Subject: Cleaning robots for our solar parks

Dear design office,

We are a municipal utility with ground-mounted solar parks in dusty farmland. We will tender for about 400 battery-powered cleaning robots a year. Each travels along a row on the module frames, without a track, and brushes the glass. Offers are measured against the figures below. Our own crews do the upkeep.

Our rows are one framed module deep: 1,134 mm up the slope and 1,762 mm along the row. The frames are 30 mm deep, with a lip 11 mm wide that stands 2 mm above the glass. Mounting rails may stick out beneath them. Rows tilt by 10 to 45° and climb up to 8° along their length, with gaps of up to 20 mm between modules. Parking frames at both ends continue the running edges and hold the robot in storms. Each has an end post and a trip finger, 80 mm above the frames and 335 mm up from the lower edge.

The robot should reach 20 m/min, run four hours on a charge and clean to within 10 mm of the lip on both edges. It must stay where it is when power fails. Crews must be able to reset the brush with hand tools until 10 mm of bristle has worn away.

Two people lift it onto the row, so 40 kg is the limit. Our shelters take 1,700 x 550 x 320 mm. It rides there by trailer, with jolts of 3 g.

The rows have no mains. A sunny day should give back at least half an hour of cleaning; a full charge may wait for a night at the depot. Electrical equipment must meet IP65.

Some sites also need washing, from a half-inch garden hose coupling at 3 bar, with no more than 5 L/min. A snagged hose may pull with 150 N and must break nothing.

We start the robot on the spot or over the mobile network. It must not set off in rain, and one button must stop all motion.

Kind regards,
Fleet procurement

## Design

**What a row asks of the robot**

I take the full 40 kg for the loads. On a 45° row the robot pulls down the slope with 40 × 9.81 × sin 45° = 277 N. An 8° climb takes 55 N, the brush about 26 N (1.6 N m at 62 mm) and rolling about 16 N, so travel needs some 97 N. The only running surface is a lip 11 mm wide, and anything beside the frame must end above its underside.

**A beam on four corners**

The robot is a beam across the module with twin wheels at each corner, 240 mm apart along the row. A 90 mm wheel sinks only 1.1 mm into a 20 mm gap. Each twin is 62 mm wide, so the lip stays under a tyre when the beam wanders.

The folded body could carry the load itself, but its hatch takes 320 of the 370 mm of top, which leaves 25 mm strips. Two 30 x 30 T-slot rails in 6063 carry it instead. With about 26,000 mm⁴ each, they sag some 1.8 mm under 26 kg over the 1,259 mm between the end plates. The brush hangs on those plates, so this sag does not change its pressure on the glass.

**Keeping it on the slope**

Flanges on the wheels would guide over a 240 mm base. Separate guide wheels stand up to 350 mm apart at the upper end, and four in a row leave others bearing when one meets a gap. The upper row touches the frame and takes the 277 N. That load acts 165 mm below the rails, so each of two corner brackets sees 23 N m, or 100 MPa through a screw hole 6.6 mm wide. A hose snagged down the slope adds 150 N and makes this 154 MPa, while 6061-T6 yields at some 240 MPa.

The lower row stands 32 mm clear, for module edges that are out of line. At the end of that drift the upper tyres still overlap the module by 16 mm. The guide wheels are 4.5 mm shorter below than the running ones. Their hubs end 6.2 mm above the underside of a 30 mm frame, and so pass rails that stick out. At full length they would end 1.7 mm above it, which a gap and worn running tyres use up.

**One motor for both ends**

With a motor at each end, a speed difference of 1% would put one end 18 mm ahead after a single module. I use one 120 W geared motor at the upper end. A 25 mm toothed belt drives both wheel shafts, and a 12 x 1 stainless tube takes each drive to the lower end. With a quarter of the 13 N m, the tube twists by 2.4°, a lag of under 2 mm at the rim.

The motor gives 13 / 0.045 = 289 N at the rims, against 97 N needed. At a friction of 0.7 the tyres slip at 275 N, so they limit the load on the belt. At 13 N m the belt pulls the busier shaft with about 750 N, 26 mm behind the plate's inner face. The nearer 6002 bearing then takes 750 × 43.5 / 15 = 2.2 kN, within its static rating of about 2.8 kN.

A spring-applied brake of 0.5 N m on the rotor holds 0.5 × 28 / 0.045 = 311 N at the rims without power.

**One brush without a middle bearing**

Two shorter brushes would need a bearing between them, and that leaves an unswept stripe. A single 35 x 1.5 tube with 1.8 kg of brush sags about 0.3 mm over 1,235 mm, while the bristles bend by 3 mm. Eight sleeves at 138 mm pitch sweep 1,107 mm of the 1,112 mm of glass. Alternate tuft rows are offset by half a pitch, so the joints are swept too.

The 40 W brush motor rides on the same slide as the brush, so the belt keeps its tension at every height. Two M6 screws lower the brush by up to 12 mm. A hex key reaches them through plugged holes in the end housings.

**Energy, leads and water**

I allow 160 W for the whole robot, so four hours take 640 Wh, or 25 Ah at 25.6 V. The lithium iron phosphate pack holds 25 / 0.8 = 31.25 Ah, so that it still gives them when a fifth is lost. A 40 W solar panel forms the lid and needs no separate mount. A socket takes the depot charger, and the controller gives 29.2 V at 5 A.

The control box has ten sockets, no two alike in size, coding and contact count, so no plug fits the wrong one. The brush motor's lead hangs in a loop between its gland and a clip on the tray. The stop button cuts the relay that feeds both drives. Feeler switches meet the trip fingers, with rollers 77 to 86 mm above the frames. A rain sensor and a modem complete the controls.

Two flat-fan nozzles use 4 L/min together at 3 bar. From 129 mm above the glass, a 155° fan spreads 1,160 mm. A valve that is shut at rest feeds them through 8 mm tube.

**Making 400 a year**

Most pieces need no mould or die. Tray, body and housings are laser-cut and bent from 5052 sheet; the housings' corners are welded. End plates are milled from 6061 blanks. Hubs, bearing housings and stubs are turned, which keeps seats true to each other. Corner brackets, case posts and the inlet bracket are sawn and drilled.

Two pieces earn a mould: 6,400 natural-rubber tyres, cured on their hubs, with a filler ring in the mould for the shorter guide wheels, and 1,600 glass-filled nylon handle feet. Motors, belts, bearings, battery, panel, switches and water fittings are bought.

**Building and reaching into it**

Rails, end plates and tray are pinned and bolted first. The brush slides follow, then wheels, shafts and belt, the brush, the electrics, body and lid. The end housings go on last: their rail slots are open below, so they lift off with the handles in place. One bolt frees the brush. An ordinary 13 mm spanner sets the travel belt's tension.

**Check against the tender**

- Size: met, 1,512 x 468 x 281 mm with the hose coupling on, in a shelter of 1,700 x 550 x 320 mm.
- Mass: met on paper as drawn; open with the changes that this list asks for, as they may use up the last 3 kg. The estimate was 31 kg, but the parts add up to about 37 kg; the first robot must be weighed.
- Speed: met, 88 rpm × π × 0.09 = 24.9 m/min against 20.
- Four hours: met until a fifth of the pack's capacity is lost, as 31.25 × 0.8 = 25 Ah. A 25 Ah pack would save about 1.3 kg, but would then give only 3.2 hours. The pack is 156 mm wide and 89 mm high, which leaves 3.2 mm between strap and panel.
- Climb: motor force met. Grip is to be tested wet; at 45° it needs a friction of 97 / 277 = 0.35.
- Gaps: motor force met. Climbing out of one adds up to 196 × 0.23 = 45 N, so grip is to be tested there too.
- Protruding rails: met, with 6.2 mm over them. A wheel that dips into a gap takes 1.5 mm. Wear takes another 1.5 mm, the depth of the running tyres' grooves; when these are gone, the crews change the wheels. I only assume that the tyres squeeze by 0.3 mm, but after 1.7 mm more the glass bears them too, as it lies 2 mm under the lip. That leaves 6.2 - 1.5 - 1.5 - 1.7 = 1.5 mm.
- Edges: met at about 2 mm while the robot hangs on its upper guides. Missed if it drifts uphill, when up to 34 mm stays unswept at the lower edge. The lower guide row must be sprung against the frame, so that the upper one stays on it, with a catch that holds it back for lifting. Its outer wheels must stand wider, or they strike the running tyres; the force has to be worked out.
- Holding without power: met by the brake on slopes, where 55 N is needed; missed in gusts and when the belt breaks. A gust can still slide the tyres, as nothing hooks under the frame, and a broken belt loses the brake. A spring-applied clamp on the frame's long edges, held open by power, or by a hand lever for lifting, must stop both; a sensor on a wheel shaft closes it when the belt breaks. Its force has to be worked out for gusts, and its draw must fit in the 160 W.
- Bristle wear: met, 12 mm. The two screws are not linked and must be turned in step.
- Solar charge: open. Half an hour's 80 Wh takes two hours of full sun before losses. Modem and control board wait for a remote start and take up to 4.5 W, or 108 Wh a day, which is another 2.7 hours. Both must sleep between calls, and their draw then has to be worked out. A full charge takes 20 hours of sun, or 6.25 hours at the depot (31.25 Ah at 5 A), which is one night.
- IP65: met by the rated units in their own cases. The panel's junction box needs confirming. The body is open below.
- Water: flow met, 4 L/min of the 5 allowed; even wetting to be tested.
- Snagged hose: the inlet bracket holds 150 N pulled down at the stem's tip, at about 111 MPa, or at the coupling's end, 28 mm further out, at about 140 MPa, against the same yield of 240 MPa. Other directions are to be tested, and the tyres may slip.
- Jolts: the battery is held for 6.3 × 3 × 9.81 = 185 N along the beam. At its foot the tray's end wall then takes about 117 MPa and the battery stop about 63 MPa, while 5052-H32 yields at some 160 MPa. Its straps have yet to be worked out for jolts upward and sideways. The other units are to be tested.
- Trip fingers, stop button, rain and remote start: provided, to be tested on site. When the beam drifts uphill by 32 mm, the 18 mm rollers can miss a narrow finger; the sprung guide row must prevent this too.
- Cost: not costed.

The model that follows has neither the clamp nor the sprung guide row yet. Both hold up its release, and together they may add 3 kg at most. The corner brackets must then be worked out anew for the push of guide springs and clamp.

design.py (build123d, millimetres) builds the pieces and their assembly, and ends with product, the parts list, where each made piece names the folder of its shop programs. Its other words: bodies: what moves as one, the first standing still; joins: how the copies of a body hold; joints: a tree, each at 0 in the pose drawn; lifts_off: kept on by its weight, or free to be pulled out; stops: copies that meet at the end of a range; loops: pins that close a linkage; couples: gears, screws, belts and cables; springs: their two ends; cables: drawn only; order: each copy with the way it comes from, and how far; show: about six seconds of the product at work; along: threaded on before the wire is fixed; planet: wheels on a carrier; yearly: how many are made in a year; spec: the ratings, loads, sizes and flows of such a product; drives: what moves each axis. Part 1 of 4:

FILE: design.py
"""Solar panel cleaning robot: a brush beam that travels along a row of framed modules.

X is the travel and Y runs up the beam. Heights named _H are above the top of the module frame.
Pieces of the two ends are drawn with x across, y up and z inboard from the plate's inner face.
"""

import math
from collections import namedtuple

from build123d import *


# Module and purlins that the robot runs on
MODULE_L, MODULE_W, MODULE_T, MODULE_LIP = 1762, 1134, 30, 11
MODULE_X, MODULE_Y = -367, -30
GLASS_H, CELL_T, LAMINATE_T = -2, 0.3, 4
GLASS_BITE, GLASS_ROOM, GLASS_BED = 6, 1.5, 0.5  # a laminate lies in silicone in its frame's groove
MODULE_CELL, MODULE_PITCH, MODULE_CELLS, MODULE_MID_GAP = (104.5, 182), (106.5, 184), (16, 6), 4
PURLIN, PURLIN_WALL, PURLIN_L, PURLIN_Y = 41, 2.5, 1900, 340
TYRE_SQUEEZE = 0.3  # under the robot's weight
GUIDE_SQUEEZE = 0.1
TRACK = PURLIN + MODULE_T - TYRE_SQUEEZE
TRAVEL = (-1080, 340)

# Screws: pitch, clearance hole, core hole; head diameter, height and key; nut across flats and height
PITCH = {2.5: 0.45, 3: 0.5, 4: 0.7, 5: 0.8, 6: 1, 8: 1.25}
CLEAR = {2.5: 2.7, 3: 3.4, 4: 4.5, 5: 5.5, 6: 6.6, 8: 9}
CORE = {2.5: 2.05, 3: 2.5, 4: 3.3, 5: 4.2, 6: 5, 8: 6.8}
CAP_HEAD = {3: (5.5, 3, 2.5), 4: (7, 4, 3), 5: (8.5, 5, 4), 6: (10, 6, 5), 8: (13, 8, 6)}
BUTTON_HEAD = {2.5: (4.7, 1.5, 1.5), 3: (5.7, 1.65, 2), 4: (7.6, 2.2, 2.5), 5: (9.5, 2.75, 3), 6: (10.5, 3.3, 4)}
SUNK_HEAD = {6: (13.44, 3.72, 4)}
LOCK_NUT = {4: (7, 3.2, 5), 6: (10, 5.2, 7), 8: (13, 6.8, 9.2)}
CLINCH = {2.5: (4.2, 6.3, 1.5), 4: (5.4, 7.9, 2), 5: (6.4, 8.7, 2)}  # hole, body, height
EDGE = 0.5  # lead-in on bores and shaft ends

# Rails: light T-slot profile 30 x 30, slot 8
RAIL, RAIL_L, RAIL_X, RAIL_H = 30, 1510, 126, 155
RAIL_TOP = RAIL_H + RAIL
SLOT_W, SLOT_LIP, SLOT_ROOM, SLOT_DEPTH, SLOT_FLOOR = 8.2, 2.1, 16.6, 9.5, 8.5
RAIL_BORE, RAIL_VOID, RAIL_VOID_AT, RAIL_R = 6.8, 4.2, 11.6, 2
ANGLE, ANGLE_T, ANGLE_W, ANGLE_HOLES = 50, 8, 28, (20, 38)  # corner brackets

# End plates and gear case
UPPER_Y, LOWER_Y = 602, -657
PLATE_W, PLATE_T, PLATE_H, PLATE_R = 330, 10, 12, 2
LOBE_FOOT, LOBE_TOP, LOBE_H, LOBE_R = 78, 30, 228, 8  # the gear plate rises to the motor
WINDOW_W = 40  # the brush pulley passes the end plate
NOTCH_W, NOTCH_H = 24, 136  # in the end plate, for the brush motor's lowest screw
LIGHTENINGS = (((85, 108), (62, 52)), ((70, 48), (32, 56)), ((136, 94), (30, 24)))  # middle and size, on each side of both plates
GEAR_POCKETS = (((0, 108), (68, 84)), ((24, 40), (22, 40)))  # in the gear plate alone
LIGHTENING_R, POCKET_DEPTH, TAIL_ROOM = 6, 8, 7
SIDE_HOLE, SIDE_HOLE_H = (5, 6), 45
FRAME_PINS, FRAME_PIN_L, FRAME_PIN_IN = (UPPER_Y + PLATE_T / 2, LOWER_Y - PLATE_T / 2, 0), 30, 10  # both plates and the tray are pinned to the rails, which spaces and squares them
POST_W, POST_D, POST_H, POST_HOLES, POST_DRAIN = 10, 40, 15, (85, 130), (4, 60)
POST_X, POST_TOP, POST_THREAD = (PLATE_W - POST_W) / 2, RAIL_H - 2, 8
COVER_T, COVER_LIP = 1.2, POST_D - 1
GUARD_W, GUARD_D, GUARD_FOOT, GUARD_H, GUARD_SCREW = 48, 18, 38, (13, 150), (32, 85)  # over the brush belt

# Bearing housings: two 6002 bearings and a 20 x 28 x 4 lip seal
BEARING_6002, BEARING_6001 = (15, 20.4, 26.6, 32, 9), (12, 17.1, 22.9, 28, 8)  # bore, rings, outside, width
SHAFT_D, SEAT_D, BEARING_W = BEARING_6002[0], BEARING_6002[3], BEARING_6002[4]
JOURNAL_D = SHAFT_D + 0.01  # k5, where the inner ring turns
IDLER_JOURNAL_D, AXLE_JOURNAL_D = SHAFT_D - 0.01, BEARING_6001[0] - 0.01  # g6, where it stands still
SEAT_GRIP = 0.02  # N7, where the outer ring turns
HOUSING_D, HOUSING_L, FLANGE_D, FLANGE_T, FLANGE_PCD = 44, 26, 64, 6, 53
PILOT_D, PILOT_L, PILOT_PLAY = 40, 2, 0.06
PILOT_DEPTH = PILOT_L + 0.2  # of the recess: a housing seats on its flange alone
SEAL_D, SEAL_W, SHOULDER_D = 28, 4, 20
SEAT_END = HOUSING_L - SEAL_W
SPACER_L = SEAT_END + PILOT_L - 2 * BEARING_W
CLIP_15, CLIP_12, CLIP_T, CLIP_SLOT = (14.3, 3.6, 2.2), (11.5, 3.3, 1.8), 1, 1.1  # DIN 471: groove, lug, back
CLIP_32, CLIP_28 = (33.7, 5.4, 3.2, 2.5, 6.6), (29.4, 4.8, 2.9, 2, 5.4)  # DIN 472: groove, lug, back, plier hole, gap
BORE_CLIP_T, BORE_CLIP_SLOT, BORE_CLIP_END = 1.2, 1.3, 4  # these keep the idler roller and the guide hubs on their bearings
CLIP_END, SPACER_EDGE, SPACER_PLAY = 3, 0.3, 0.2
KEY, KEY_DEPTH, HUB_KEYWAY = 5, 3, 2.3  # DIN 6885

# Wheels and long shafts
WHEEL_D, TYRE_W, TYRE_EDGE, HUB_D, HUB_W = 90, 30, 2, 58, 31
RIBS, GROOVE_W, GROOVE_DEPTH = 48, 2.4, 1.5
WHEEL_X, WHEEL_H = 120, WHEEL_D / 2
UPPER_WHEEL_Z, LOWER_WHEEL_Z = 52, 28
TWIN_W = 2 * HUB_W
WHEEL_KEY_L, HUB_HOLLOW, HUB_WEB = 56, 50, 14
HUB_BOSS, HUB_DISH = 26, 9
RIM_GROOVES, RIM_GROOVE_W, RIM_GROOVE_D = (8, HUB_W - 8), 4, 55  # the tyre is keyed into these and into a knurl
SLIP = 0.04  # play of a hub or sleeve on its shaft
TUBE_D, TUBE_WALL, TUBE_GAP = 12, 1, 1
COLLAR_D, COLLAR_L, CROSS_HOLE, CROSS_BOLTS = 26, 28, 4.2, (7, 21)  # unbolted, both collars slide back onto the long shaft; it drops out, and the wheels come off
SPIGOT_L, TUBE_AT = (COLLAR_L - TUBE_GAP) / 2, (COLLAR_L + TUBE_GAP) / 2
TUBE_L = UPPER_Y - LOWER_Y - UPPER_WHEEL_Z - LOWER_WHEEL_Z - 2 * (TWIN_W + TUBE_AT)
TUBE_HOLES = (CROSS_BOLTS[1] - TUBE_AT, TUBE_L - CROSS_BOLTS[1] + TUBE_AT)

# Guide wheels: the lower row meets the frame after 32 of drift, when the upper tyres still overlap it by 16
# Lower guides and upper wheels have one setting for every tilt, further inboard than a steep row needs
UPPER_GUIDES, LOWER_GUIDES = GUIDE_ROWS = (-175, -50, 50, 175), (-150, -50, 50, 150)
UPPER_REACH, LOWER_REACH = GUIDE_REACHES = 25, 12
GUIDE_H = 2.5  # top of the tyres; they end above the underside of a 30 frame, and so pass the purlins
BAR_T, BAR_EDGE, BAR_NOSE, BAR_END, BAR_SCREWS = 8, 7, 13, 15, (-100, 0, 100)
BAR_H = PLATE_H - BAR_T
AXLE_D, AXLE_LET_IN, AXLE_THREAD = 17, 2, 12
GUIDE_LIP, GUIDE_HOLE, GUIDE_SEAL_W = 6, 24, 5  # a 17 x 24 x 5 lip seal lies flush in the top of the hub
GUIDE_BOSS, GUIDE_DISH, DRAIN_D, DRAINS = 34, 20, 6, 6
GUIDE_FOOT = HUB_W - EDGE - GUIDE_LIP - 2 * BEARING_6001[4] - BORE_CLIP_END  # guide hubs are this much shorter below, to pass the purlins on worn running tyres too
AXLE_NECK = BAR_H + AXLE_LET_IN - GUIDE_H + GUIDE_LIP
EDGE_THREAD = 11.5

# Travel drive: HTD 5M belt
BELT_PITCH, BELT_LAND, BELT_BACK, BELT_TOOTH = 5, 0.57, 1.17, (3, 1.9)
PULLEY_TEETH, PULLEY_FLANGE, PULLEY_W, PULLEY_RIM, BELT_W = 36, 63, 30, 1.5, 25
PULLEY_Z = -PLATE_T - 1
PULLEY_END = PULLEY_Z - PULLEY_W
PULLEY_KEY_L = 25
MOTOR_H, MOTOR_D, MOTOR_GEAR_L, MOTOR_CAN_L = 190, 62, 64, 86
BRAKE_D, BRAKE_L = 52, 30  # 0.5 N m on the rotor holds 310 N at the rims
MOTOR_BOX, MOTOR_BOX_AT, MOTOR_PORT_X = (36, 24, 22), (42, 0, -102), 48  # the sealed terminal box on the motor's side, and its receptacle
MOTOR_BOSS, MOTOR_BOSS_L, MOTOR_PCD, MOTOR_THREAD = 36, 3, 50, 10
HEAD_BORE, HEAD_DEPTH, BOSS_PLAY = 9.5, 5.5, 0.1  # counterbore for M5
IDLER_H, IDLER_D, IDLER_W, IDLER_LIP, IDLER_THROW = 49, 38, 26, 4, 2.5
IDLER_Z = PULLEY_Z - (PULLEY_W - IDLER_W) / 2
ECCENTRIC_FOOT = -PLATE_T - IDLER_Z + IDLER_LIP
ECCENTRIC_L, ECCENTRIC_HEXAGON = 36, (13, 8)  # the hexagon stands 7 out of the roller; a spanner holds it while the screw is tightened

# Brush
BRUSH_D, BRUSH_BITE = 130, 3  # the glass bends the bristles back by this much
TUFT_REACH = BRUSH_D / 2 - BRUSH_BITE + 0.2  # every tuft is drawn as short as it is when it bears on the glass
SLEEVES, SLEEVE_PITCH, SLEEVE_L, SLEEVE_D = 8, 138, 137, 45
TUFT_ROWS, ROW_TUFTS, TUFT_ROOT, TUFT_TIP, ROW_TWIST = 10, 10, 5, 12, 72  # the rows wind on from sleeve to sleeve
TUFT_STEP = SLEEVE_PITCH / ROW_TUFTS / 2  # every other row is set on by half a pitch, so the tufts' tracks overlap, across the sleeves' joints too
BRUSH_H = GLASS_H + BRUSH_D / 2 - BRUSH_BITE
CORE_D, CORE_WALL, CORE_L, SLEEVE_PLAY = 35, 1.5, 1136, 0.3
SLEEVE_PINS = [CORE_L / 2 + (k - (SLEEVES - 1) / 2) * SLEEVE_PITCH for k in range(SLEEVES)]
PLUG_D = CORE_D - 2 * CORE_WALL - 0.15
PIN_D, PLUG_PIN_AT, PLUG_SPIGOT = 5, 11, 22
CORE_PINS = [PLUG_PIN_AT, CORE_L - PLUG_PIN_AT]
# The drive plug is a fork; its pin is a bolt with a lock nut, which drives the brush both ways and locks it endwise
DOG_HEAD, DOG_ENTRY, DOG_FORK, DOG_GAP = 19, 15, 16, 0.3
DOG_PIN_L, DOG_PIN_AT, DOG_HOLE = 45, 7.5, 6.2
# The idle plug's slot turns its stub by a cross pin; with the bolt out, the brush swings down on the plug's land and pulls off
CAP_HEAD_L, CAP_LAND, CAP_PLAY, CAP_RELIEF, BRUSH_SWING = 12, 8, 0.25, 22, 2
CAP_SLOT, CAP_SLOT_W, CAP_PIN_AT, CAP_PIN_L = 10, PIN_D + 0.2, 5, 30
DOG_L, CAP_L = DOG_HEAD + PLUG_SPIGOT, CAP_HEAD_L + PLUG_SPIGOT
SPRING_D, SPRING_WIRE, SPRING_COILS, SPRING_FREE = 20, 1.6, 3, 20
SPRING_Z, STUB_ENTRY, STUB_PLAY = 27, 12, 0.1

# Brush carriage
SLIDE_T, SLIDE_W, SLIDE_LOW, SLIDE_HIGH, SLIDE_BELLY = 12, 108, 76, 119, 34
NECK_W, NECK_H, SLIDE_R, SLIDE_WINDOW, SLIDE_WINDOW_H = 64, 148, 6, (44, 36), 114
LIFT = (-12, 8)
# Two screws in line beside the lift screw guide each slide, so that it cannot cock; the third has a wide slot and only holds it flat
GUIDE_PIN_X, GUIDE_PIN_H, GUIDE_PIN_D, GUIDE_SLOTS = 44, (42, 94), 8, (8.1, 8.1, 9)
GUIDE_PINS = [(GUIDE_PIN_X, h) for h in GUIDE_PIN_H] + [(-GUIDE_PIN_X, GUIDE_PIN_H[1])]
GUIDE_PIN_L, WASHER_T = 16, 1.6  # a wave spring takes up what the slide and its washer leave
LIFT_X, LIFT_SCREW_L, LIFT_THREAD, LIFT_WALL = 56, 55, 32, 8
KEY_HOLE, KEY_PLUG = 10, 13  # a 5 mm hex key reaches each lift screw through a plugged hole in its housing
LUG_W, LUG_L, LUG_H, LUG_HOLES, LIFT_HOLE = 34, 16, 136, 11, 6.2
BRUSH_MOTOR_H, BRUSH_MOTOR_D, BRUSH_CAN_D, BRUSH_GEAR_L, BRUSH_CAN_L = 185, 56, 52, 50, 92
BRUSH_BOSS, BRUSH_BOSS_L, BRUSH_PCD = 32, 4, 44
TERMINAL_CAP_D, TERMINAL_CAP_L, GLAND_BOSS, GLAND_BOSS_X = 54, 22, 18, 29  # a sealed cap covers the motor's terminals, and its gland grips the lead
BRUSH_SHIFT = (-8, 2)  # in its slots the motor drops to take the belt over the flanges, and rises to tension it
BOSS_SLOT, BOSS_SLOT_DEPTH, SHAFT_SLOT = BRUSH_BOSS + 0.2, BRUSH_BOSS_L + 0.5, 13
BRUSH_SHAFT_D, BRUSH_SHAFT_L, BRUSH_FLAT, BRUSH_FLAT_L = 12, 32, 11, 25
SMALL_TEETH, SMALL_FLANGE, SMALL_W, SMALL_HUB, SMALL_HUB_L, SMALL_BELT_W = 20, 36, 14, 24, 8, 9
SMALL_Z = PULLEY_Z + SMALL_HUB_L
HOOD_H, HOOD_TOP, HOOD_DROP, HOOD_TAB_W, HOOD_SCREW_X, HOOD_SCREW_H = 131, 64, 38, 56, 16, 142
HOOD_T, HOOD_L, HOOD_SET_BACK = 1, UPPER_Y - LOWER_Y - 2 * SLIDE_T, 12
DOG_Z = MODULE_Y - CORE_L / 2 - DOG_HEAD - LOWER_Y - SLIDE_T
CAP_Z = UPPER_Y - SLIDE_T - MODULE_Y - CORE_L / 2 - CAP_HEAD_L
SPRING_L = CAP_Z - SPRING_Z

# Body and end housings
SHEET, BRACKET_T = 1.2, 2
BODY_W, BODY_L, BODY_TOP, BODY_LOW = 370, 1040, 235, 156
HATCH_W, HATCH_Y, HATCH_R = 320, (-455, 404), 8
BRACKET_Y, BRACKET_W, BRACKET_HOLES, BRACKET_SCREW_H, BRACKET_LOW = 461, 36, 10, 173, 161
SHELL_Y, SHELL_L, SKIRT_L, SKIRT_H, SKIRT_NOTCH_H = 490, 203, 55, 87, 134
SHELL_SCREW_Y, SHELL_SCREW_X, SHELL_SCREW_H = 17, 158, (168, 215)
SHELL_PLAY = 0.4  # a side, so that the coated housings slip over the body
SHELL_W = BODY_W + 2 * SHELL_PLAY
RAIL_GAP, CORNER_GAP = 2, 0.5
CORNER_LEG, CORNER_L = 15, 140  # welded into the housings' corners
TRIM, TRIM_DEPTH, TRIM_Y = (3.6, 7), 5.5, -140  # on the sheet edges that cables cross
BUTTON_Y, BUTTON_H, BUTTON_D, BUTTON_RIM, BUTTON_CAP, BUTTON_DEPTH = (-425, -392), 198, 22, 25, 17, 30
POTTING = 7  # behind the charge socket
RAIN_D, RAIN_L, RAIN_AT = 22, 14, (95, 462)  # the rain sensor looks up from the body, between lid and upper housing

# Lid: the charging panel
LID_L, LID_H, LID_TOP, LID_LIP, LID_FRAME = 904, 237, 257, 10, 20
LID_WALL, LID_FLANGE, LID_SHELF = 2, 1.5, 1  # the frame is a channel that is open inward
STRIP_W, STRIP_T, STRIP_H, STRIP_END = 10, 6, 244, 6  # tapped strips in the channel take the screws of hinges, keeper and stay
LID_Y = MODULE_Y
LID_GLASS_H = LID_TOP - 2
LID_CELL, LID_PITCH, LID_CELLS, RIBBON_X, RIBBON_W = (163, 22), (165, 24), 36, 41, 2
GASKET_W, GASKET_T, GASKET_INSET = 12, 3, 4
JUNCTION_AT, JUNCTION = (40, -90), (60, 50, 12)
HINGE_L, HINGE_W, HINGE_T, KNUCKLE_D, HINGE_PIN, KNUCKLES = 66, 36, 1.2, 5.2, 2.8, 5
HINGE_Y, HINGE_H, HINGE_HOLES = 268, 235.5, (-24, 0, 24)
HINGE_ROW = STRIP_H - HINGE_H
HINGE_X, LID_OPEN, LID_PRESS = (BODY_W + KNUCKLE_D) / 2, 100, -0.1  # the gasket gives as the latch passes centre
LATCH_L, LATCH_W, LATCH_T, LATCH_NOSE, LATCH_WIRE = 40, 15, 0.8, 15, 1.8
LATCH_PIVOT, LATCH_BAIL, LATCH_EAR, LATCH_THROW, LATCH_HOLES = 5.6, 3.6, 3.8, 4, (-6.5, -17)
LEVER_OPEN, BAIL_FREE, BAIL_OPEN = 110, 92, 130
CATCH_HOLE, CATCH_HOLES = 6, (-4.25, 4.25)
CATCH_H = STRIP_H - CATCH_HOLE
LATCH_H = CATCH_H - LATCH_NOSE + LATCH_WIRE
STAY_LID, STAY_PIN, STAY_W, STAY_T, STAY_SLOT = (110, STRIP_H), (30, 220), 13, 2.5, 6.3
STAY_Y, STAY_PIN_D, STAY_SHOULDER, STAY_NOTCH = LID_Y + LID_L / 2 - LID_FRAME, 6, 6, 5
STAY_BLOCK_T, STAY_BLOCK_HOLES, STAY_THREAD, WASHER_5_T = LID_FRAME - LID_WALL, (-12, 12), 10, 1

# Handles
HANDLE_Y, HANDLE_D, HANDLE_WALL, HANDLE_L, HANDLE_H = 737, 25, 1.5, 280, 232
FLAT_L, FLAT_W, FLAT_T = 350, 34, 5
FOOT_L, FOOT_R, FOOT_SOCKET, FOOT_WALL, FOOT_CROWN, FOOT_TOE, FOOT_SCREW = 50, 16, 18, 3.5, 24, 14, 34
FOOT_AXIS, FOOT_FLOOR, DRAFT = HANDLE_H - RAIL_TOP - FLAT_T, 4, 1
FOOT_X = HANDLE_L / 2 - FOOT_SOCKET

# Limit switches, tripped by a finger of the return frame 80 above the module, and water fittings
SWITCH_X, SWITCH_Y, SWITCH_H, SWITCH_BODY, SWITCH_COVER = 123, -404, 111, (42, 64, 36), 6
SWITCH_HEAD, SWITCH_HOLES, SWITCH_BLEND = 30, (15, 20), 4.5
SPINDLE_D, SPINDLE_Y, SPINDLE_Z, LEVER_L, LEVER_SWING, ROLLER_D = 8, 47, 21, 95, 35, 18
HANGER_W, HANGER_X, HANGER_HOLES, HANGER_LOW = 56, 98, 16, 87
INLET_X, INLET_Y, INLET_H, INLET_L, INLET_TAIL = -110, -740, 120, 110, 22
INLET_ANGLE, INLET_T, INLET_W, INLET_HOLES = (50, 40), 5, 50, (10, 40)  # the hose is towed by this angle
VALVE, VALVE_Y, VALVE_COIL, VALVE_PORT_H, VALVE_HOLES = (24, 60, 22), -170, (26, 30, 32), 12, (-12, 12)
WATER_D, FITTING_D, ELBOW_AT = 8, 14, (-40, 125)
NOZZLE_X, NOZZLE_DROP, NOZZLE_THREAD, NOZZLE_TOP, NOZZLE_PORTS = 158, 28, 10, 24, 7

# Tray and what it carries
TRAY_W, TRAY_Y, TRAY_RIM, TRAY_WALL_W, TRAY_WALL_H = 364, (-435, STAY_Y + SHEET), 168, 216, (180, 232)
TRAY_SCREWS, TRAY_PIN_PLAY = (-320, -110, 125, 360), 0.3
GROMMET_AT, GROMMET_D, GROMMET_BORE = (62, 182), 30, 24  # the plugs of travel motor and rain sensor pass it
BATTERY, BATTERY_PLAY, OUTLETS, OUTLET_H, OUTLET = (156, 290, 89), 0.3, (25, 55), 35, (16, 12, 10)  # outlets of the load and charge leads: root, tip, length
BATTERY_Y = TRAY_Y[0] + (SHEET + TRIM[0] + BATTERY[1]) / 2  # the pack is shut in between the trim on the tray's end wall and its stop
BATTERY_END = BATTERY_Y + BATTERY[1] / 2
STOP_Y, STOP_W, STOP_H, STOP_FOOT, STOP_HOLE = BATTERY_END + BATTERY_PLAY, 110, 24, 26, (40, 15)
STRAP_Y, STRAP_W, STRAP_SCREW, STRAP_FOOT = (-330, -205), 25, 92, 104
PAD_X, PAD_T, PAD_GAP = 58, 4, 2.6
FUSES, FUSE_H, FUSE_THREAD_L, FUSE_CAP_L = ((10.3, 38, 16, 22), (6.3, 32, 12, 16)), 58, 8, 10  # over each outlet: cartridge, its length, thread and cap
CHARGER, CHARGER_AT, CHARGER_PITCH = (80, 56, 28), (-67, -72), 27
P_CLIP, P_CLIP_SCREW, P_CLIP_AT, WASHER_4_T = (5, 10, 1.2), 10.5, (-84, -370), 0.8  # on the brush motor's lead: bore, width, band
DRIVER, DRIVER_AT = (84, 76, 34), (52, 333)
MODEM, MODEM_AT = (60, 76, 24), (-60, 333)
SMA_D, SMA_PITCH, SMA_L, SMA_PLUG, SMA_AT = 6.35, 25.4 / 36, 5, (8, 16), (-20, -20)  # the modem's antenna jack: SMA, 1/4-36
ANTENNA, ANTENNA_AT = (40, 12), (-88, 265)  # under the tray, out of the metal body
EAR, EAR_T = 12, 2
BOX, BOX_Y, BOX_WALL, BOX_LID, BOX_CORNER, BOX_EARS = (150, 200, 54), 112, 3, 10, 7, 70
GLAND_D, GLAND_L, GLAND_THREAD = 12, 22, 12
PORTS, PORT_H, PORT_FACE, PORT_TAIL = (-50, -25, 0, 25, 50), 190, 10, 9  # sockets in both end walls of the box
BOARD, BOARD_T, BOARD_HOLES, BOARD_MID_HOLES, BOARD_POST = (110, 150), 1.6, (50, 70), 45, 6
PLUG_ROW, PLUG_SPREAD, MAIN_PLUG_X = 60, 0.85, 42
BOARD_H = RAIL_H + BOX_WALL + BOARD_POST
MAIN_SWITCH_H, MAIN_SWITCH, MAIN_SWITCH_HOLE = 195, (19, 12.7), (19.2, 12.9)
SOCKET_AT, SOCKET_D = (162, -75), 16
TRAY_WINDOWS, TRAY_WINDOW = (BATTERY_Y - 70, BATTERY_Y + 70, BOX_Y), (120, 115)  # shut by the battery and the box

# Connectors: M8 and M12 to IEC 61076-2, and the travel motor's M16
# Keys and contacts are only indicated
MATES = {8: (5.4, 6.5, 26), 12: (8.4, 8.5, 32), 16: (12, 8.5, 36)}  # insert, length of the thread, length of a plug's body
MOUNTS = {8: (10, 0.75, 13, 12), 12: (16, 1.5, 20, 19)}  # a socket's thread in the wall, its pitch, flange, nut across flats
MATE_PLAY, MATE_FLOOR, RECEPTACLE_NECK = 0.15, 0.5, 2
Coding = namedtuple("Coding", "thread contacts pin keys grip rating")
M8_A3 = Coding(8, 3, 1, (0,), 10, "coding A, 3 contacts of 3 A")
M8_A4 = Coding(8, 4, 1, (0,), 10, "coding A, 4 contacts of 3 A")
M8_A6 = Coding(8, 6, 0.6, (0,), 10, "coding A, 6 contacts of 1.5 A")
M8_B5 = Coding(8, 5, 1, (72, 288), 10, "coding B, 5 contacts of 3 A")
M12_A5 = Coding(12, 5, 1, (0,), 15, "coding A, 5 contacts of 4 A")
M12_A8 = Coding(12, 8, 0.8, (0,), 15, "coding A, 8 contacts of 2 A")
M12_A12 = Coding(12, 12, 0.6, (0,), 15, "coding A, 12 contacts of 1.5 A")
M12_B5 = Coding(12, 5, 1, (72, 288), 15, "coding B, 5 contacts of 4 A")
M12_D4 = Coding(12, 4, 1, (0, 270), 15, "coding D, 4 contacts of 4 A")
M12_L4 = Coding(12, 4, 1.5, (0, 90), 18, "coding L, 4 contacts of 16 A")
M12_T4 = Coding(12, 4, 1.5, (0, 180), 18, "coding T, 4 contacts of 12 A")
M16_HYBRID = Coding(16, 10, 1, (0,), 20, "hybrid, 3 contacts of 20 A and 7 of 2 A")
# No plug fits another port of the box than its own: place in the row, end wall, coding
BOX_PORTS = {"Left limit": (0, -1, M8_B5), "Brush": (1, -1, M12_A5), "Supply": (2, -1, M12_L4), "Right limit": (3, -1, M8_A6), "Command": (4, -1, M12_A8),
             "Valve": (0, 1, M8_A4), "Modem": (1, 1, M12_B5), "Rain": (2, 1, M8_A3), "Signal": (3, 1, M12_A12), "Power": (4, 1, M12_T4)}
CHARGER_PORTS = {"Charging": M12_T4, "Adapter": M12_B5, "Panel": M12_D4}
UNIT_PORTS = {**CHARGER_PORTS, "Travel": M16_HYBRID, "Stop": M8_A4, "Start": M8_A3, "Sensor": M8_A3}
CODINGS = {**{name: coding for name, (_, _, coding) in BOX_PORTS.items()}, **UNIT_PORTS}
SHROUDED = ("Supply", *UNIT_PORTS)  # plugs that bring power have female contacts, and what they feed has the pins

X, Y, Z = Vector(1, 0, 0), Vector(0, 1, 0), Vector(0, 0, 1)
ON = (Align.CENTER, Align.CENTER, Align.MIN)
UNDER = (Align.CENTER, Align.CENTER, Align.MAX)
SIDES = (1, -1)
DRAFT_SLOPE = math.tan(math.radians(DRAFT))


def square_of(pcd):
    """Four holes on a bolt circle."""
    reach = pcd / 2 * math.sqrt(0.5)
    return [(reach, reach), (-reach, reach), (-reach, -reach), (reach, -reach)]


def cross_of(pcd):
    """Four holes on a bolt circle, on its axes."""
    return [(side * pcd / 2, 0) for side in SIDES] + [(0, side * pcd / 2) for side in SIDES]


def both_sides(x, h):
    return [(x, h), (-x, h)] if x else [(0, h)]


def stay_reach(angle):
    """From the stay's eye on the lid to the pin in its slot, with the lid open by angle."""
    eye = Vector(STAY_LID[0] - HINGE_X, STAY_LID[1] - HINGE_H).rotate(Axis.Z, -angle)
    return Vector(STAY_PIN[0] - HINGE_X, STAY_PIN[1] - HINGE_H) - eye


def pitch_radius(teeth):
    return teeth * BELT_PITCH / (2 * math.pi)


FLANGE_SCREWS = cross_of(FLANGE_PCD)
DRAIN_HOLES = [(X * (GUIDE_BOSS + HUB_HOLLOW) / 4).rotate(Axis.Z, 360 * k / DRAINS) for k in range(DRAINS)]
WHEEL_AXES = [(side * WHEEL_X, WHEEL_H) for side in SIDES]
ANGLE_SCREWS = [(side * RAIL_X, RAIL_H - drop) for side in SIDES for drop in ANGLE_HOLES]
LUG_SCREWS = [(LIFT_X + side * LUG_HOLES, LUG_H + LUG_L / 2) for side in SIDES]
POST_SCREWS = [(side * POST_X, h) for side in SIDES for h in POST_HOLES]
MOTOR_SCREWS = [(x, MOTOR_H + h) for x, h in square_of(MOTOR_PCD)]
BRUSH_MOTOR_SCREWS = [(x, BRUSH_MOTOR_H + h) for x, h in cross_of(BRUSH_PCD)]
GUARD_SCREWS = [(side * GUARD_SCREW[0], GUARD_SCREW[1]) for side in SIDES]
HOOD_SCREWS = [(side * HOOD_SCREW_X, HOOD_SCREW_H) for side in SIDES]
SHELL_SCREWS_Y = [end * (SHELL_Y + SHELL_SCREW_Y) for end in SIDES]
HINGE_SCREWS = [LID_Y + side * HINGE_Y + y for side in (-1, 1) for y in HINGE_HOLES]
BRACKET_SCREWS = [end * BRACKET_Y + y for end in SIDES for y in (-BRACKET_HOLES, BRACKET_HOLES)]
HANGER_SCREWS = [(side * HANGER_X, SWITCH_Y + y) for side in SIDES for y in (-HANGER_HOLES, HANGER_HOLES)]
STRAP_SCREWS = [(side * STRAP_SCREW, y) for y in STRAP_Y for side in SIDES]
BOX_SCREWS = [(side * (BOX[0] + EAR) / 2, BOX_Y + end * BOX_EARS) for side in SIDES for end in SIDES]
UNIT_SCREWS = [(CHARGER_AT[0], CHARGER_AT[1] + side * (CHARGER[0] + EAR) / 2) for side in SIDES]
UNIT_SCREWS += [(x + side * (size[0] + EAR) / 2, y) for size, (x, y) in ((DRIVER, DRIVER_AT), (MODEM, MODEM_AT)) for side in SIDES]
STOP_SCREWS = both_sides(STOP_HOLE[0], STOP_Y + STOP_HOLE[1])
CLIP_SCREW = (P_CLIP_AT[0] - P_CLIP_SCREW, P_CLIP_AT[1])
TRAY_TOP_SCREWS = STRAP_SCREWS + BOX_SCREWS + UNIT_SCREWS + STOP_SCREWS + [CLIP_SCREW]
VALVE_SCREWS = [(-NOZZLE_X, VALVE_Y + y) for y in VALVE_HOLES]
LID_SCREWS = [(side * (BOX[0] / 2 - BOX_CORNER), end * (BOX[1] / 2 - BOX_CORNER)) for side in SIDES for end in SIDES]
BOARD_SCREWS = [(side * BOARD_HOLES[0], end * BOARD_HOLES[1]) for side in SIDES for end in SIDES] + [(0, end * BOARD_MID_HOLES) for end in SIDES]
SWITCH_SCREWS = [(side * SWITCH_HOLES[0], end * SWITCH_HOLES[1]) for side in SIDES for end in SIDES]

# Where plugs, fuses and glands seat, each in its unit's own coordinates
RECEPTACLES = {
    **{name: Plane(((k - 1) * CHARGER_PITCH, -CHARGER[1] / 2 - RECEPTACLE_NECK, CHARGER[2] / 2), x_dir=Z, z_dir=-Y) for k, name in enumerate(CHARGER_PORTS)},
    **{name: Plane((x, 0, z - RECEPTACLE_NECK), x_dir=X, z_dir=-Z)
       for name, x, z in (("Travel", MOTOR_PORT_X, MOTOR_BOX_AT[2]), ("Stop", 0, -BUTTON_DEPTH), ("Start", 0, -BUTTON_DEPTH), ("Sensor", 0, -RAIN_L))},
}
FUSE_SEATS, OUTLET_SEATS = [[Plane((x, BATTERY[1] / 2, h), z_dir=Y) for x in OUTLETS] for h in (FUSE_H, OUTLET_H)]
GLAND_SEAT = Plane((GLAND_BOSS_X, 0, -BRUSH_GEAR_L - BRUSH_CAN_L - TERMINAL_CAP_L / 2), z_dir=X)
SMA_SEAT = Pos(*SMA_AT, MODEM[2])


# Features that several pieces share


def half_section(points):
    """The half section of a turned piece, from (diameter, z) corners."""
    with BuildSketch(Plane.XZ) as section:
        Polygon(*[(d / 2, z) for d, z in points], align=None)
    return section.sketch


def bent_section(plane, points, thickness):
    """Sheet along a centre line, bent with an inside radius of one thickness."""
    with BuildSketch(plane) as section:
        with BuildLine():
            FilletPolyline(*points, radius=1.5 * thickness)
        trace(line_width=thickness)
    return section.sketch


def holes(plane, points, diameter, depth=None):
    """Holes from a plane inward; without a depth they go right through."""
    with Locations(plane):
        with Locations(*points):
            if depth is None:
                Hole(diameter / 2, RAIL_L)
            else:
                Cylinder(diameter / 2, depth, align=UNDER, mode=Mode.SUBTRACT)


def blind_threads(plane, points, size, depth):
    """Tapped holes whose core hole runs two pitches further."""
    holes(plane, points, size, depth)
    holes(plane, points, CORE[size], depth + 2 * PITCH[size])


def flange_screws(centres):
    return [(x + u, h + v) for x, h in centres for u, v in FLANGE_SCREWS]


def housing_seats(plane, centres, depth=None):
    """Pilot recess, shaft hole and four M5 for each bearing housing; where no shaft passes, the hole is blind and shuts the bearings in."""
    holes(plane, centres, PILOT_D, PILOT_DEPTH)
    holes(plane, centres, SEAL_D, depth)
    holes(plane, flange_screws(centres), 5)


def upright_slots(plane, points, reach, width, depth):
    """Slots from a plane inward that reach so far below and above their points."""
    with BuildSketch(plane) as slots:
        with Locations(*[(x, h + sum(reach) / 2) for x, h in points]):
            SlotCenterToCenter(reach[1] - reach[0], width, rotation=90)
    extrude(slots.sketch, amount=-depth, mode=Mode.SUBTRACT)


def keyway(z, length):
    with BuildSketch(Plane.YZ.offset(SHAFT_D / 2 - KEY_DEPTH)) as outline:
        with Locations((0, z)):
            SlotOverall(length, KEY, rotation=90)
    extrude(outline.sketch, amount=KEY_DEPTH, mode=Mode.SUBTRACT)


def clip_groove(d, clip, z, slot=CLIP_SLOT):
    """Corners of a circlip groove whose upper flank lies at z."""
    return [(d, z - slot), (clip[0], z - slot), (clip[0], z), (d, z)]


def shaft_start(d, z):
    return [(0, z), (d - 2 * EDGE, z), (d, z + EDGE)]


def shaft_end(d, z):
    return [(d, z - EDGE), (d - 2 * EDGE, z), (0, z)]


def ring_corners(bore, outside, length, edge=EDGE):
    return [(bore + 2 * edge, 0), (outside - 2 * edge, 0), (outside, edge), (outside, length - edge),
            (outside - 2 * edge, length), (bore + 2 * edge, length), (bore, length - edge), (bore, edge)]


def tube(outside, wall, length):
    with BuildPart() as piece:
        with BuildSketch():
            Circle(outside / 2)
            Circle(outside / 2 - wall, mode=Mode.SUBTRACT)
        extrude(amount=length)
    return piece.part


def mating_section(coding, play=0):
    """A connector's threaded cup with its keys and pins; with play, the room that they take in the other half."""
    core = MATES[coding.thread][0]
    with BuildSketch() as section:
        Circle(coding.thread / 2)
        Circle(core / 2 + MATE_PLAY - play, mode=Mode.SUBTRACT)
        with Locations(*[Rot(0, 0, angle) * Pos(core / 2, 0) for angle in coding.keys]):
            Rectangle(1 + 2 * play, 0.8 + 2 * play)
        with PolarLocations(0.3 * core, coding.contacts, 180 / coding.contacts):
            Circle(coding.pin / 2 + play / 3)
    return section.sketch


def male_contacts(plane, coding, way):
    extrude(plane * mating_section(coding), amount=way * MATES[coding.thread][1], dir=plane.z_dir)


def female_contacts(plane, coding, way):
    extrude(plane * mating_section(coding, MATE_PLAY), amount=way * (MATES[coding.thread][1] + MATE_FLOOR), dir=plane.z_dir, mode=Mode.SUBTRACT)


def receptacle(name):
    with Locations(RECEPTACLES[name]):
        Cylinder(CODINGS[name].grip / 2, RECEPTACLE_NECK, align=UNDER)
    male_contacts(RECEPTACLES[name], CODINGS[name], 1)


def plug_length(name):
    _, reach, body = MATES[CODINGS[name].thread]
    return body + reach if name in SHROUDED else body


# Frame


def rail_section():
    face, slope = RAIL / 2, (SLOT_ROOM - SLOT_FLOOR) / 2
    flank = [(face + 1, SLOT_W / 2), (face - SLOT_LIP, SLOT_W / 2), (face - SLOT_LIP, SLOT_ROOM / 2),
             (face - SLOT_DEPTH + slope, SLOT_ROOM / 2), (face - SLOT_DEPTH, SLOT_FLOOR / 2)]
    with BuildSketch() as section:
        RectangleRounded(RAIL, RAIL, RAIL_R)
        with PolarLocations(0, 4):
            Polygon(*flank, *[(x, -y) for x, y in flank[::-1]], align=None, mode=Mode.SUBTRACT)
        Circle(RAIL_BORE / 2, mode=Mode.SUBTRACT)
        with GridLocations(2 * RAIL_VOID_AT, 2 * RAIL_VOID_AT, 2, 2):
            RectangleRounded(RAIL_VOID, RAIL_VOID, 0.8, mode=Mode.SUBTRACT)
    return section.sketch


def make_rail():
    with BuildPart() as rail:
        extrude(rail_section(), amount=RAIL_L / 2, both=True)
        holes(Plane.XZ, [(0, y) for y in FRAME_PINS], PIN_D)
    return rail.part


def make_corner_bracket():
    with BuildPart() as bracket:
        with BuildSketch():
            Polygon((0, 0), (ANGLE, 0), (ANGLE, ANGLE_T), (ANGLE_T, ANGLE_T), (ANGLE_T, ANGLE), (0, ANGLE), align=None)
        extrude(amount=ANGLE_W / 2, both=True)
        for leg in (Plane.XZ, Plane.YZ):
            holes(leg, [(reach, 0) for reach in ANGLE_HOLES], CLEAR[6])
    return bracket.part


def plate_outline(lobe):
    """The outline of an end plate; the gear plate and its cover rise to the motor."""
    middle = [(LOBE_FOOT, RAIL_H), (LOBE_TOP, LOBE_H)] if lobe else [(NOTCH_W / 2, RAIL_H), (NOTCH_W / 2, NOTCH_H)]
    right = [(PLATE_W / 2, PLATE_H), (PLATE_W / 2, RAIL_H)] + middle
    with BuildSketch() as outline:
        Polygon(*right, *[(-x, h) for x, h in right[::-1]], align=None)
        fillet([corner for corner in outline.vertices() if abs(corner.X) < LOBE_FOOT + 1], LOBE_R)
        fillet([corner for corner in outline.vertices() if abs(corner.X) > RAIL_X and corner.Y > RAIL_H - 1], PLATE_R)
    return outline.sketch


def plate_windows(windows):
    with BuildSketch() as outline:
        for middle, size in windows:
            with Locations(*both_sides(*middle)):
                RectangleRounded(*size, LIGHTENING_R)
    return outline.sketch


def plate_holes():
    holes(Plane.XY, ANGLE_SCREWS + GUIDE_PINS, 6)
    holes(Plane.XY, LUG_SCREWS, 5)
    holes(Plane.XZ.offset(FRAME_PIN_IN - RAIL_H), both_sides(RAIL_X, -PLATE_T / 2), PIN_D, FRAME_PIN_IN)
    blind_threads(Plane.XZ.offset(-PLATE_H), [(x, -PLATE_T / 2) for x in BAR_SCREWS], 6, EDGE_THREAD)


def make_gear_plate():
    with BuildPart() as plate:
        extrude(plate_outline(True), amount=-PLATE_T)
        housing_seats(Plane.XY, WHEEL_AXES)
        plate_holes()
        extrude(Pos(0, 0, -PLATE_T) * plate_windows(LIGHTENINGS + GEAR_POCKETS), amount=POCKET_DEPTH, mode=Mode.SUBTRACT)
        holes(Plane.XY, [(0, MOTOR_H)], MOTOR_BOSS + BOSS_PLAY)
        holes(Plane.XY, MOTOR_SCREWS, CLEAR[5])
        holes(Plane.XY.offset(HEAD_DEPTH - PLATE_T), MOTOR_SCREWS, HEAD_BORE, HEAD_DEPTH)
        holes(Plane.XY, POST_SCREWS, 5)
        holes(Plane.XY, [(IDLER_THROW, IDLER_H)], 6)
    return plate.part


def end_plate_windows():
    with BuildSketch() as windows:
        add(plate_windows(LIGHTENINGS))
        with Locations((0, BRUSH_H + sum(LIFT) / 2)):
            SlotCenterToCenter(LIFT[1] - LIFT[0], WINDOW_W, rotation=90)
    return windows.sketch


def make_end_plate():
    with BuildPart() as plate:
        extrude(plate_outline(False), amount=-PLATE_T)
        housing_seats(Plane.XY, WHEEL_AXES, TAIL_ROOM)
        plate_holes()
        extrude(end_plate_windows(), amount=-PLATE_T, mode=Mode.SUBTRACT)
        holes(Plane.XY, GUARD_SCREWS, 4)
        for side in SIDES:
            holes(Plane((side * PLATE_W / 2, SIDE_HOLE_H, -PLATE_T / 2), z_dir=X * side), [(0, 0)], *SIDE_HOLE)
    return plate.part


def make_case_post():
    with BuildPart() as post:
        with Locations((0, (POST_H + POST_TOP) / 2)):
            Box(POST_W, POST_TOP - POST_H, POST_D)
        holes(Plane.XY, [(0, h) for h in POST_HOLES], CLEAR[5])
        holes(Plane.YZ, [(POST_DRAIN[1], 0)], POST_DRAIN[0])
        blind_threads(Plane((0, POST_TOP, 0), z_dir=Y), [(0, 0)], 4, POST_THREAD)
    return post.part


def make_case_roof():
    """Shuts the belt case from post to post"""
    right = [(PLATE_W / 2, POST_TOP + SHEET / 2), (LOBE_FOOT, POST_TOP + SHEET / 2), (LOBE_TOP - 1, LOBE_H - 1 - SHEET / 2)]
    with BuildPart() as roof:
        extrude(bent_section(Plane.XY, right + [(-x, h) for x, h in right[::-1]], SHEET), amount=(POST_D - 1) / 2, both=True)
        holes(Plane.XZ, [(side * POST_X, 0) for side in SIDES], CLEAR[4])
    return roof.part


def make_belt_guard():
    side, foot, top = (GUARD_W + SHEET) / 2, SHEET / 2, GUARD_D + SHEET / 2
    hat = [(-GUARD_FOOT, foot), (-side, foot), (-side, top), (side, top), (side, foot), (GUARD_FOOT, foot)]
    with BuildPart() as guard:
        extrude(bent_section(Plane.XZ.offset(-GUARD_H[0]), hat, SHEET), amount=GUARD_H[1] - GUARD_H[0], dir=Y)
        holes(Plane.XY, GUARD_SCREWS, CLEAR[4])
    return guard.part


def make_case_cover():
    foot = PLATE_H + COVER_T
    with BuildPart() as cover:
        extrude(plate_outline(True), amount=COVER_T)
        split(bisect_by=Plane.XZ.offset(-foot), keep=Keep.BOTTOM)
        lip = [(foot + 1, COVER_T / 2), (PLATE_H - COVER_T / 2, COVER_T / 2), (PLATE_H - COVER_T / 2, COVER_LIP)]
        extrude(bent_section(Plane.YZ, lip, COVER_T), amount=PLATE_W / 2, both=True)
        holes(Plane.XY, POST_SCREWS, CLEAR[5])
    return cover.part


def guide_bar(row, reach):
    with BuildPart() as bar:
        with Locations((0, -BAR_EDGE)):
            Box(2 * (row[-1] + BAR_END), BAR_EDGE + reach + BAR_NOSE, BAR_T, align=(Align.CENTER, Align.MIN, Align.MIN))
        axles = [(x, reach) for x in row]
        holes(Plane.XY, axles, CLEAR[8])
        holes(Plane.XY.offset(AXLE_LET_IN), axles, AXLE_D, AXLE_LET_IN)
        holes(Plane.XY, [(x, 0) for x in BAR_SCREWS], CLEAR[6])
    return bar.part


def make_upper_guide_bar():
    return guide_bar(UPPER_GUIDES, UPPER_REACH)


def make_lower_guide_bar():
    return guide_bar(LOWER_GUIDES, LOWER_REACH)


# Wheel shafts


def housing_corners():
    pilot = PILOT_D - PILOT_PLAY
    return [(SEAT_D + 2 * EDGE, -PILOT_L), (pilot - 2 * EDGE, -PILOT_L), (pilot, EDGE - PILOT_L), (pilot, 0),
            (FLANGE_D - 2 * EDGE, 0), (FLANGE_D, EDGE), (FLANGE_D, FLANGE_T - EDGE), (FLANGE_D - 2 * EDGE, FLANGE_T),
            (HOUSING_D, FLANGE_T), (HOUSING_D, HOUSING_L - 1), (HOUSING_D - 2, HOUSING_L), (SEAL_D + 2 * EDGE, HOUSING_L),
            (SEAL_D, HOUSING_L - EDGE), (SEAL_D, SEAT_END), (SEAT_D, SEAT_END), (SEAT_D, EDGE - PILOT_L)]


def make_bearing_housing():
    with BuildPart() as housing:
        revolve(half_section(housing_corners()), Axis.Z)
        holes(Plane.XY, FLANGE_SCREWS, CLEAR[5])
    return housing.part


def bearing_spacer_corners():
    return ring_corners(SEAL_D, SEAT_D - SPACER_PLAY, SPACER_L, SPACER_EDGE)


def make_bearing_spacer():
    with BuildPart() as spacer:
        revolve(half_section(bearing_spacer_corners()), Axis.Z)
    return spacer.part


def shaft_spacer_corners(length):
    return ring_corners(SHAFT_D + SPACER_PLAY, SHOULDER_D, length, SPACER_EDGE)


def make_inner_spacer():
    with BuildPart() as spacer:
        revolve(half_section(shaft_spacer_corners(SPACER_L)), Axis.Z)
    return spacer.part


def make_pulley_spacer():
    with BuildPart() as spacer:
        revolve(half_section(shaft_spacer_corners(-PILOT_L - PULLEY_Z)), Axis.Z)
    return spacer.part


def clipped_journal():
    """Corners of a journal that begins with the circlip behind its bearings."""
    return shaft_start(JOURNAL_D, -PILOT_L - CLIP_END) + clip_groove(JOURNAL_D, CLIP_15, -PILOT_L)


def seal_track(end):
    """Corners of a stub from its bearings to the end of its shoulder, where the seal is led on."""
    return [(JOURNAL_D, SEAT_END), (SHOULDER_D - 0.6, SEAT_END), (SHOULDER_D, SEAT_END + 0.3)] + shaft_end(SHOULDER_D, end)[:2]


def wheel_seat(wheel_z):
    seat, spigot, end = SHAFT_D - SLIP, TUBE_D - SLIP, wheel_z + TWIN_W
    return seal_track(wheel_z) + [(seat, wheel_z)] + shaft_end(seat, end - EDGE)[:2] + [(spigot, end - EDGE)] + shaft_end(spigot, end + SPIGOT_L)


def idle_stub_corners():
    return clipped_journal() + wheel_seat(LOWER_WHEEL_Z)


def make_idle_stub():
    with BuildPart() as stub:
        revolve(half_section(idle_stub_corners()), Axis.Z)
        keyway(LOWER_WHEEL_Z + HUB_W, WHEEL_KEY_L)
        holes(Plane.YZ, [(0, LOWER_WHEEL_Z + TWIN_W + CROSS_BOLTS[0])], CROSS_HOLE)
    return stub.part

def drive_stub_corners():
    """The pulley's seat is eased, so that the bearings slip over it."""
    seat, step = SHAFT_D - SLIP, -PILOT_L - CLIP_END
    return (shaft_start(seat, PULLEY_END - CLIP_END) + clip_groove(seat, CLIP_15, PULLEY_END)
            + [(seat, step), (JOURNAL_D, step + 1)] + wheel_seat(UPPER_WHEEL_Z))


def make_drive_stub():
    with BuildPart() as stub:
        revolve(half_section(drive_stub_corners()), Axis.Z)
        keyway(UPPER_WHEEL_Z + HUB_W, WHEEL_KEY_L)
        keyway(PULLEY_Z - PULLEY_W / 2, PULLEY_KEY_L)
        holes(Plane.YZ, [(0, UPPER_WHEEL_Z + TWIN_W + CROSS_BOLTS[0])], CROSS_HOLE)
    return stub.part


def hub_keyway(length):
    Box(SHAFT_D / 2 + HUB_KEYWAY, KEY, length, align=(Align.MIN, Align.CENTER, Align.MIN), mode=Mode.SUBTRACT)


def rim_grooves():
    half = RIM_GROOVE_W / 2
    return [corner for z in RIM_GROOVES for corner in ((HUB_D, z - half), (RIM_GROOVE_D, z - half), (RIM_GROOVE_D, z + half), (HUB_D, z + half))]


def hub_rim(foot=0):
    return [(HUB_D - 2 * EDGE, foot), (HUB_D, foot + EDGE)] + rim_grooves() + [(HUB_D, HUB_W - EDGE), (HUB_D - 2 * EDGE, HUB_W)]


def hub_dish(boss, z, depth):
    """The sunk ring between a hub's boss and its rim."""
    with BuildSketch(Plane.XY.offset(z)) as ring:
        Circle(HUB_HOLLOW / 2)
        Circle(boss / 2, mode=Mode.SUBTRACT)
    extrude(ring.sketch, amount=depth, mode=Mode.SUBTRACT)


def wheel_hub_corners():
    """The hollow sides of a twin wheel face each other."""
    return ([(SHAFT_D + 2 * EDGE, 0)] + hub_rim() + [(HUB_HOLLOW + 2 * EDGE, HUB_W), (HUB_HOLLOW, HUB_W - EDGE), (HUB_HOLLOW, HUB_WEB),
                                                    (SHAFT_D + 2 * EDGE, HUB_WEB), (SHAFT_D, HUB_WEB - EDGE), (SHAFT_D, EDGE)])


def make_wheel_hub():
    with BuildPart() as hub:
        revolve(half_section(wheel_hub_corners()), Axis.Z)
        hub_dish(HUB_BOSS, 0, HUB_DISH)
        hub_keyway(HUB_W)
    return hub.part


def guide_hub_corners():
    seat, top = BEARING_6001[3] - SEAT_GRIP, HUB_W - EDGE - GUIDE_LIP
    clip_z = top - 2 * BEARING_6001[4]
    return (hub_rim(GUIDE_FOOT) + [(GUIDE_HOLE + 2 * EDGE, HUB_W), (GUIDE_HOLE, HUB_W - EDGE), (GUIDE_HOLE, top), (seat, top),
                                                       *clip_groove(seat, CLIP_28, clip_z, BORE_CLIP_SLOT)[::-1],
                                                       (seat, GUIDE_FOOT + EDGE), (seat + 2 * EDGE, GUIDE_FOOT)])


def make_guide_hub():
    with BuildPart() as hub:
        revolve(half_section(guide_hub_corners()), Axis.Z)
        hub_dish(GUIDE_BOSS, HUB_W, -GUIDE_DISH)
        holes(Plane.XY, DRAIN_HOLES, DRAIN_D)
    return hub.part


def tyre_ring(low):
    """From low to the top of a hub's rim."""
    high = (HUB_W + TYRE_W) / 2
    with BuildPart() as tyre:
        with BuildSketch(Plane.XZ) as section:
            Polygon(*[(d / 2, z) for d, z in [(HUB_D, low), (WHEEL_D, low), (WHEEL_D, high), (HUB_D, high)] + rim_grooves()[::-1]], align=None)
            fillet(section.vertices().group_by(Axis.X)[-1], TYRE_EDGE)
        revolve(axis=Axis.Z)
        with BuildSketch():
            with PolarLocations(WHEEL_D / 2, RIBS, 180 / RIBS):
                Polygon((-GROOVE_DEPTH, -GROOVE_W / 4), (GROOVE_DEPTH, -GROOVE_W * 3 / 4), (GROOVE_DEPTH, GROOVE_W * 3 / 4), (-GROOVE_DEPTH, GROOVE_W / 4), align=None)
        extrude(amount=HUB_W, mode=Mode.SUBTRACT)
    return tyre.part


def make_tyre():
    return tyre_ring((HUB_W - TYRE_W) / 2)


def make_guide_tyre():
    return tyre_ring(GUIDE_FOOT + EDGE)


def guide_axle_corners():
    bore, clip_z = AXLE_JOURNAL_D, -AXLE_NECK - 2 * BEARING_6001[4]
    return (shaft_start(bore, clip_z - CLIP_END) + clip_groove(bore, CLIP_12, clip_z)
            + [(bore, -AXLE_NECK), (AXLE_D - PILOT_PLAY, -AXLE_NECK)] + shaft_end(AXLE_D - PILOT_PLAY, 0))


def make_guide_axle():
    with BuildPart() as axle:
        revolve(half_section(guide_axle_corners()), Axis.Z)
        blind_threads(Plane.XY, [(0, 0)], 8, AXLE_THREAD)
    return axle.part


def make_long_shaft():
    with BuildPart() as shaft:
        add(tube(TUBE_D, TUBE_WALL, TUBE_L))
        holes(Plane.YZ, [(0, z) for z in TUBE_HOLES], CROSS_HOLE)
    return shaft.part


def collar_corners():
    return ring_corners(TUBE_D + STUB_PLAY, COLLAR_D, COLLAR_L)


def make_shaft_collar():
    with BuildPart() as collar:
        revolve(half_section(collar_corners()), Axis.Z)
        holes(Plane.YZ, [(0, z) for z in CROSS_BOLTS], CROSS_HOLE)
    return collar.part


# Belt idler


def roller_corners():
    seat, top = SEAT_D - SEAT_GRIP, IDLER_W - IDLER_LIP
    return [(seat + 2 * EDGE, 0), (IDLER_D - 2 * EDGE, 0), (IDLER_D, EDGE), (IDLER_D, IDLER_W - EDGE), (IDLER_D - 2 * EDGE, IDLER_W),
            (SEAL_D + 2 * EDGE, IDLER_W), (SEAL_D, IDLER_W - EDGE), (SEAL_D, top), (seat, top),
            *clip_groove(seat, CLIP_32, top - 2 * BEARING_W, BORE_CLIP_SLOT)[::-1], (seat, EDGE)]


def make_idler_roller():
    with BuildPart() as roller:
        revolve(half_section(roller_corners()), Axis.Z)
    return roller.part


def eccentric_corners():
    """The hexagon's corners are eased, so that the bearings slip over them."""
    nose, step = SHAFT_D - SPACER_PLAY, ECCENTRIC_HEXAGON[1] - ECCENTRIC_L
    return (shaft_start(nose, -ECCENTRIC_L) + [(nose, step), (IDLER_JOURNAL_D, step + EDGE)] + clip_groove(IDLER_JOURNAL_D, CLIP_15, -ECCENTRIC_FOOT - 2 * BEARING_W)
            + [(IDLER_JOURNAL_D, -ECCENTRIC_FOOT), (SHOULDER_D, -ECCENTRIC_FOOT)] + shaft_end(SHOULDER_D, 0))


def make_eccentric():
    across, depth = ECCENTRIC_HEXAGON
    with BuildPart() as eccentric:
        revolve(half_section(eccentric_corners()), Axis.Z)
        holes(Plane.XY, [(IDLER_THROW, 0)], CLEAR[6])
        with BuildSketch(Plane.XY.offset(-ECCENTRIC_L)):
            Circle(SHOULDER_D / 2)
            RegularPolygon(across / 2, 6, major_radius=False, mode=Mode.SUBTRACT)
        extrude(amount=depth, mode=Mode.SUBTRACT)
    return eccentric.part


# Brush and its carriage


def slide_outline(motor):
    top, side, ear, foot = BRUSH_MOTOR_H if motor else NECK_H, SLIDE_W / 2, LIFT_X + LIFT_WALL, BRUSH_H - SLIDE_BELLY
    with BuildSketch() as outline:
        Polygon((0, foot), (side, foot), (side, SLIDE_LOW + side - ear), (ear, SLIDE_LOW), (ear, SLIDE_HIGH), (NECK_W / 2, SLIDE_HIGH), (NECK_W / 2, top),
                (-NECK_W / 2, top), (-NECK_W / 2, SLIDE_HIGH), (-side, SLIDE_HIGH), (-side, SLIDE_LOW), (0, SLIDE_LOW), align=None)
        with Locations((0, BRUSH_H)):
            Circle(SLIDE_BELLY)
        if motor:
            with Locations((0, BRUSH_MOTOR_H)):
                Circle(NECK_W / 2)
        fillet([corner for corner in outline.vertices() if abs(corner.X) > 1 and corner.Y < NECK_H + 1], SLIDE_R)
        with Locations((0, SLIDE_WINDOW_H)):
            RectangleRounded(*SLIDE_WINDOW, SLIDE_R, mode=Mode.SUBTRACT)
    return outline.sketch


SLIDE_FACE, SLOT_REACH = Plane.XY.offset(SLIDE_T), (-LIFT[1], -LIFT[0])


def slide_holes():
    holes(SLIDE_FACE, HOOD_SCREWS, 4)
    for pin, width in zip(GUIDE_PINS, GUIDE_SLOTS):
        upright_slots(SLIDE_FACE, [pin], SLOT_REACH, width, SLIDE_T)
    blind_threads(Plane((LIFT_X, SLIDE_HIGH, SLIDE_T / 2), z_dir=Y), [(0, 0)], 6, LIFT_THREAD)


def make_idle_slide():
    with BuildPart() as slide:
        extrude(slide_outline(False), amount=SLIDE_T)
        housing_seats(SLIDE_FACE, [(0, BRUSH_H)], TAIL_ROOM)
        slide_holes()
    return slide.part


def make_drive_slide():
    with BuildPart() as slide:
        extrude(slide_outline(True), amount=SLIDE_T)
        housing_seats(SLIDE_FACE, [(0, BRUSH_H)])
        slide_holes()
        upright_slots(SLIDE_FACE, [(0, BRUSH_MOTOR_H)], BRUSH_SHIFT, BOSS_SLOT, BOSS_SLOT_DEPTH)
        upright_slots(SLIDE_FACE, [(0, BRUSH_MOTOR_H)], BRUSH_SHIFT, SHAFT_SLOT, SLIDE_T)
        upright_slots(SLIDE_FACE, BRUSH_MOTOR_SCREWS, BRUSH_SHIFT, CLEAR[5], SLIDE_T)
    return slide.part


def make_screw_lug():
    with BuildPart() as lug:
        Box(LUG_W, LUG_L, SLIDE_T, align=ON)
        holes(Plane.XY, [(side * LUG_HOLES, 0) for side in SIDES], CLEAR[5])
        holes(Plane.XZ, [(0, SLIDE_T / 2)], LIFT_HOLE)
    return lug.part


def make_hood():
    mid, run = HOOD_H - HOOD_T / 2, HOOD_L / 2 - HOOD_T / 2
    roof = [(-HOOD_TOP / 2 - HOOD_DROP, mid - HOOD_DROP), (-HOOD_TOP / 2, mid), (HOOD_TOP / 2, mid), (HOOD_TOP / 2 + HOOD_DROP, mid - HOOD_DROP)]
    with BuildPart() as hood:
        extrude(bent_section(Plane.XZ, roof, HOOD_T), amount=HOOD_L / 2 - HOOD_SET_BACK, both=True)
        extrude(bent_section(Plane.YZ, [(-run, NECK_H), (-run, mid), (run, mid), (run, NECK_H)], HOOD_T), amount=HOOD_TAB_W / 2, both=True)
        holes(Plane.XZ, HOOD_SCREWS, CLEAR[4])
    return hood.part


def make_brush_tube():
    with BuildPart() as core:
        add(tube(CORE_D, CORE_WALL, CORE_L))
        holes(Plane.YZ, [(0, z) for z in CORE_PINS + SLEEVE_PINS], PIN_D)
    return core.part


def plug_outside(head, length):
    return [(CORE_D - 2 * EDGE, 0), (CORE_D, EDGE), (CORE_D, head), (PLUG_D, head), (PLUG_D, length - 1), (PLUG_D - 2, length)]


def drive_plug_corners():
    return [(0, 0)] + plug_outside(DOG_HEAD, DOG_L) + [(0, DOG_L)]
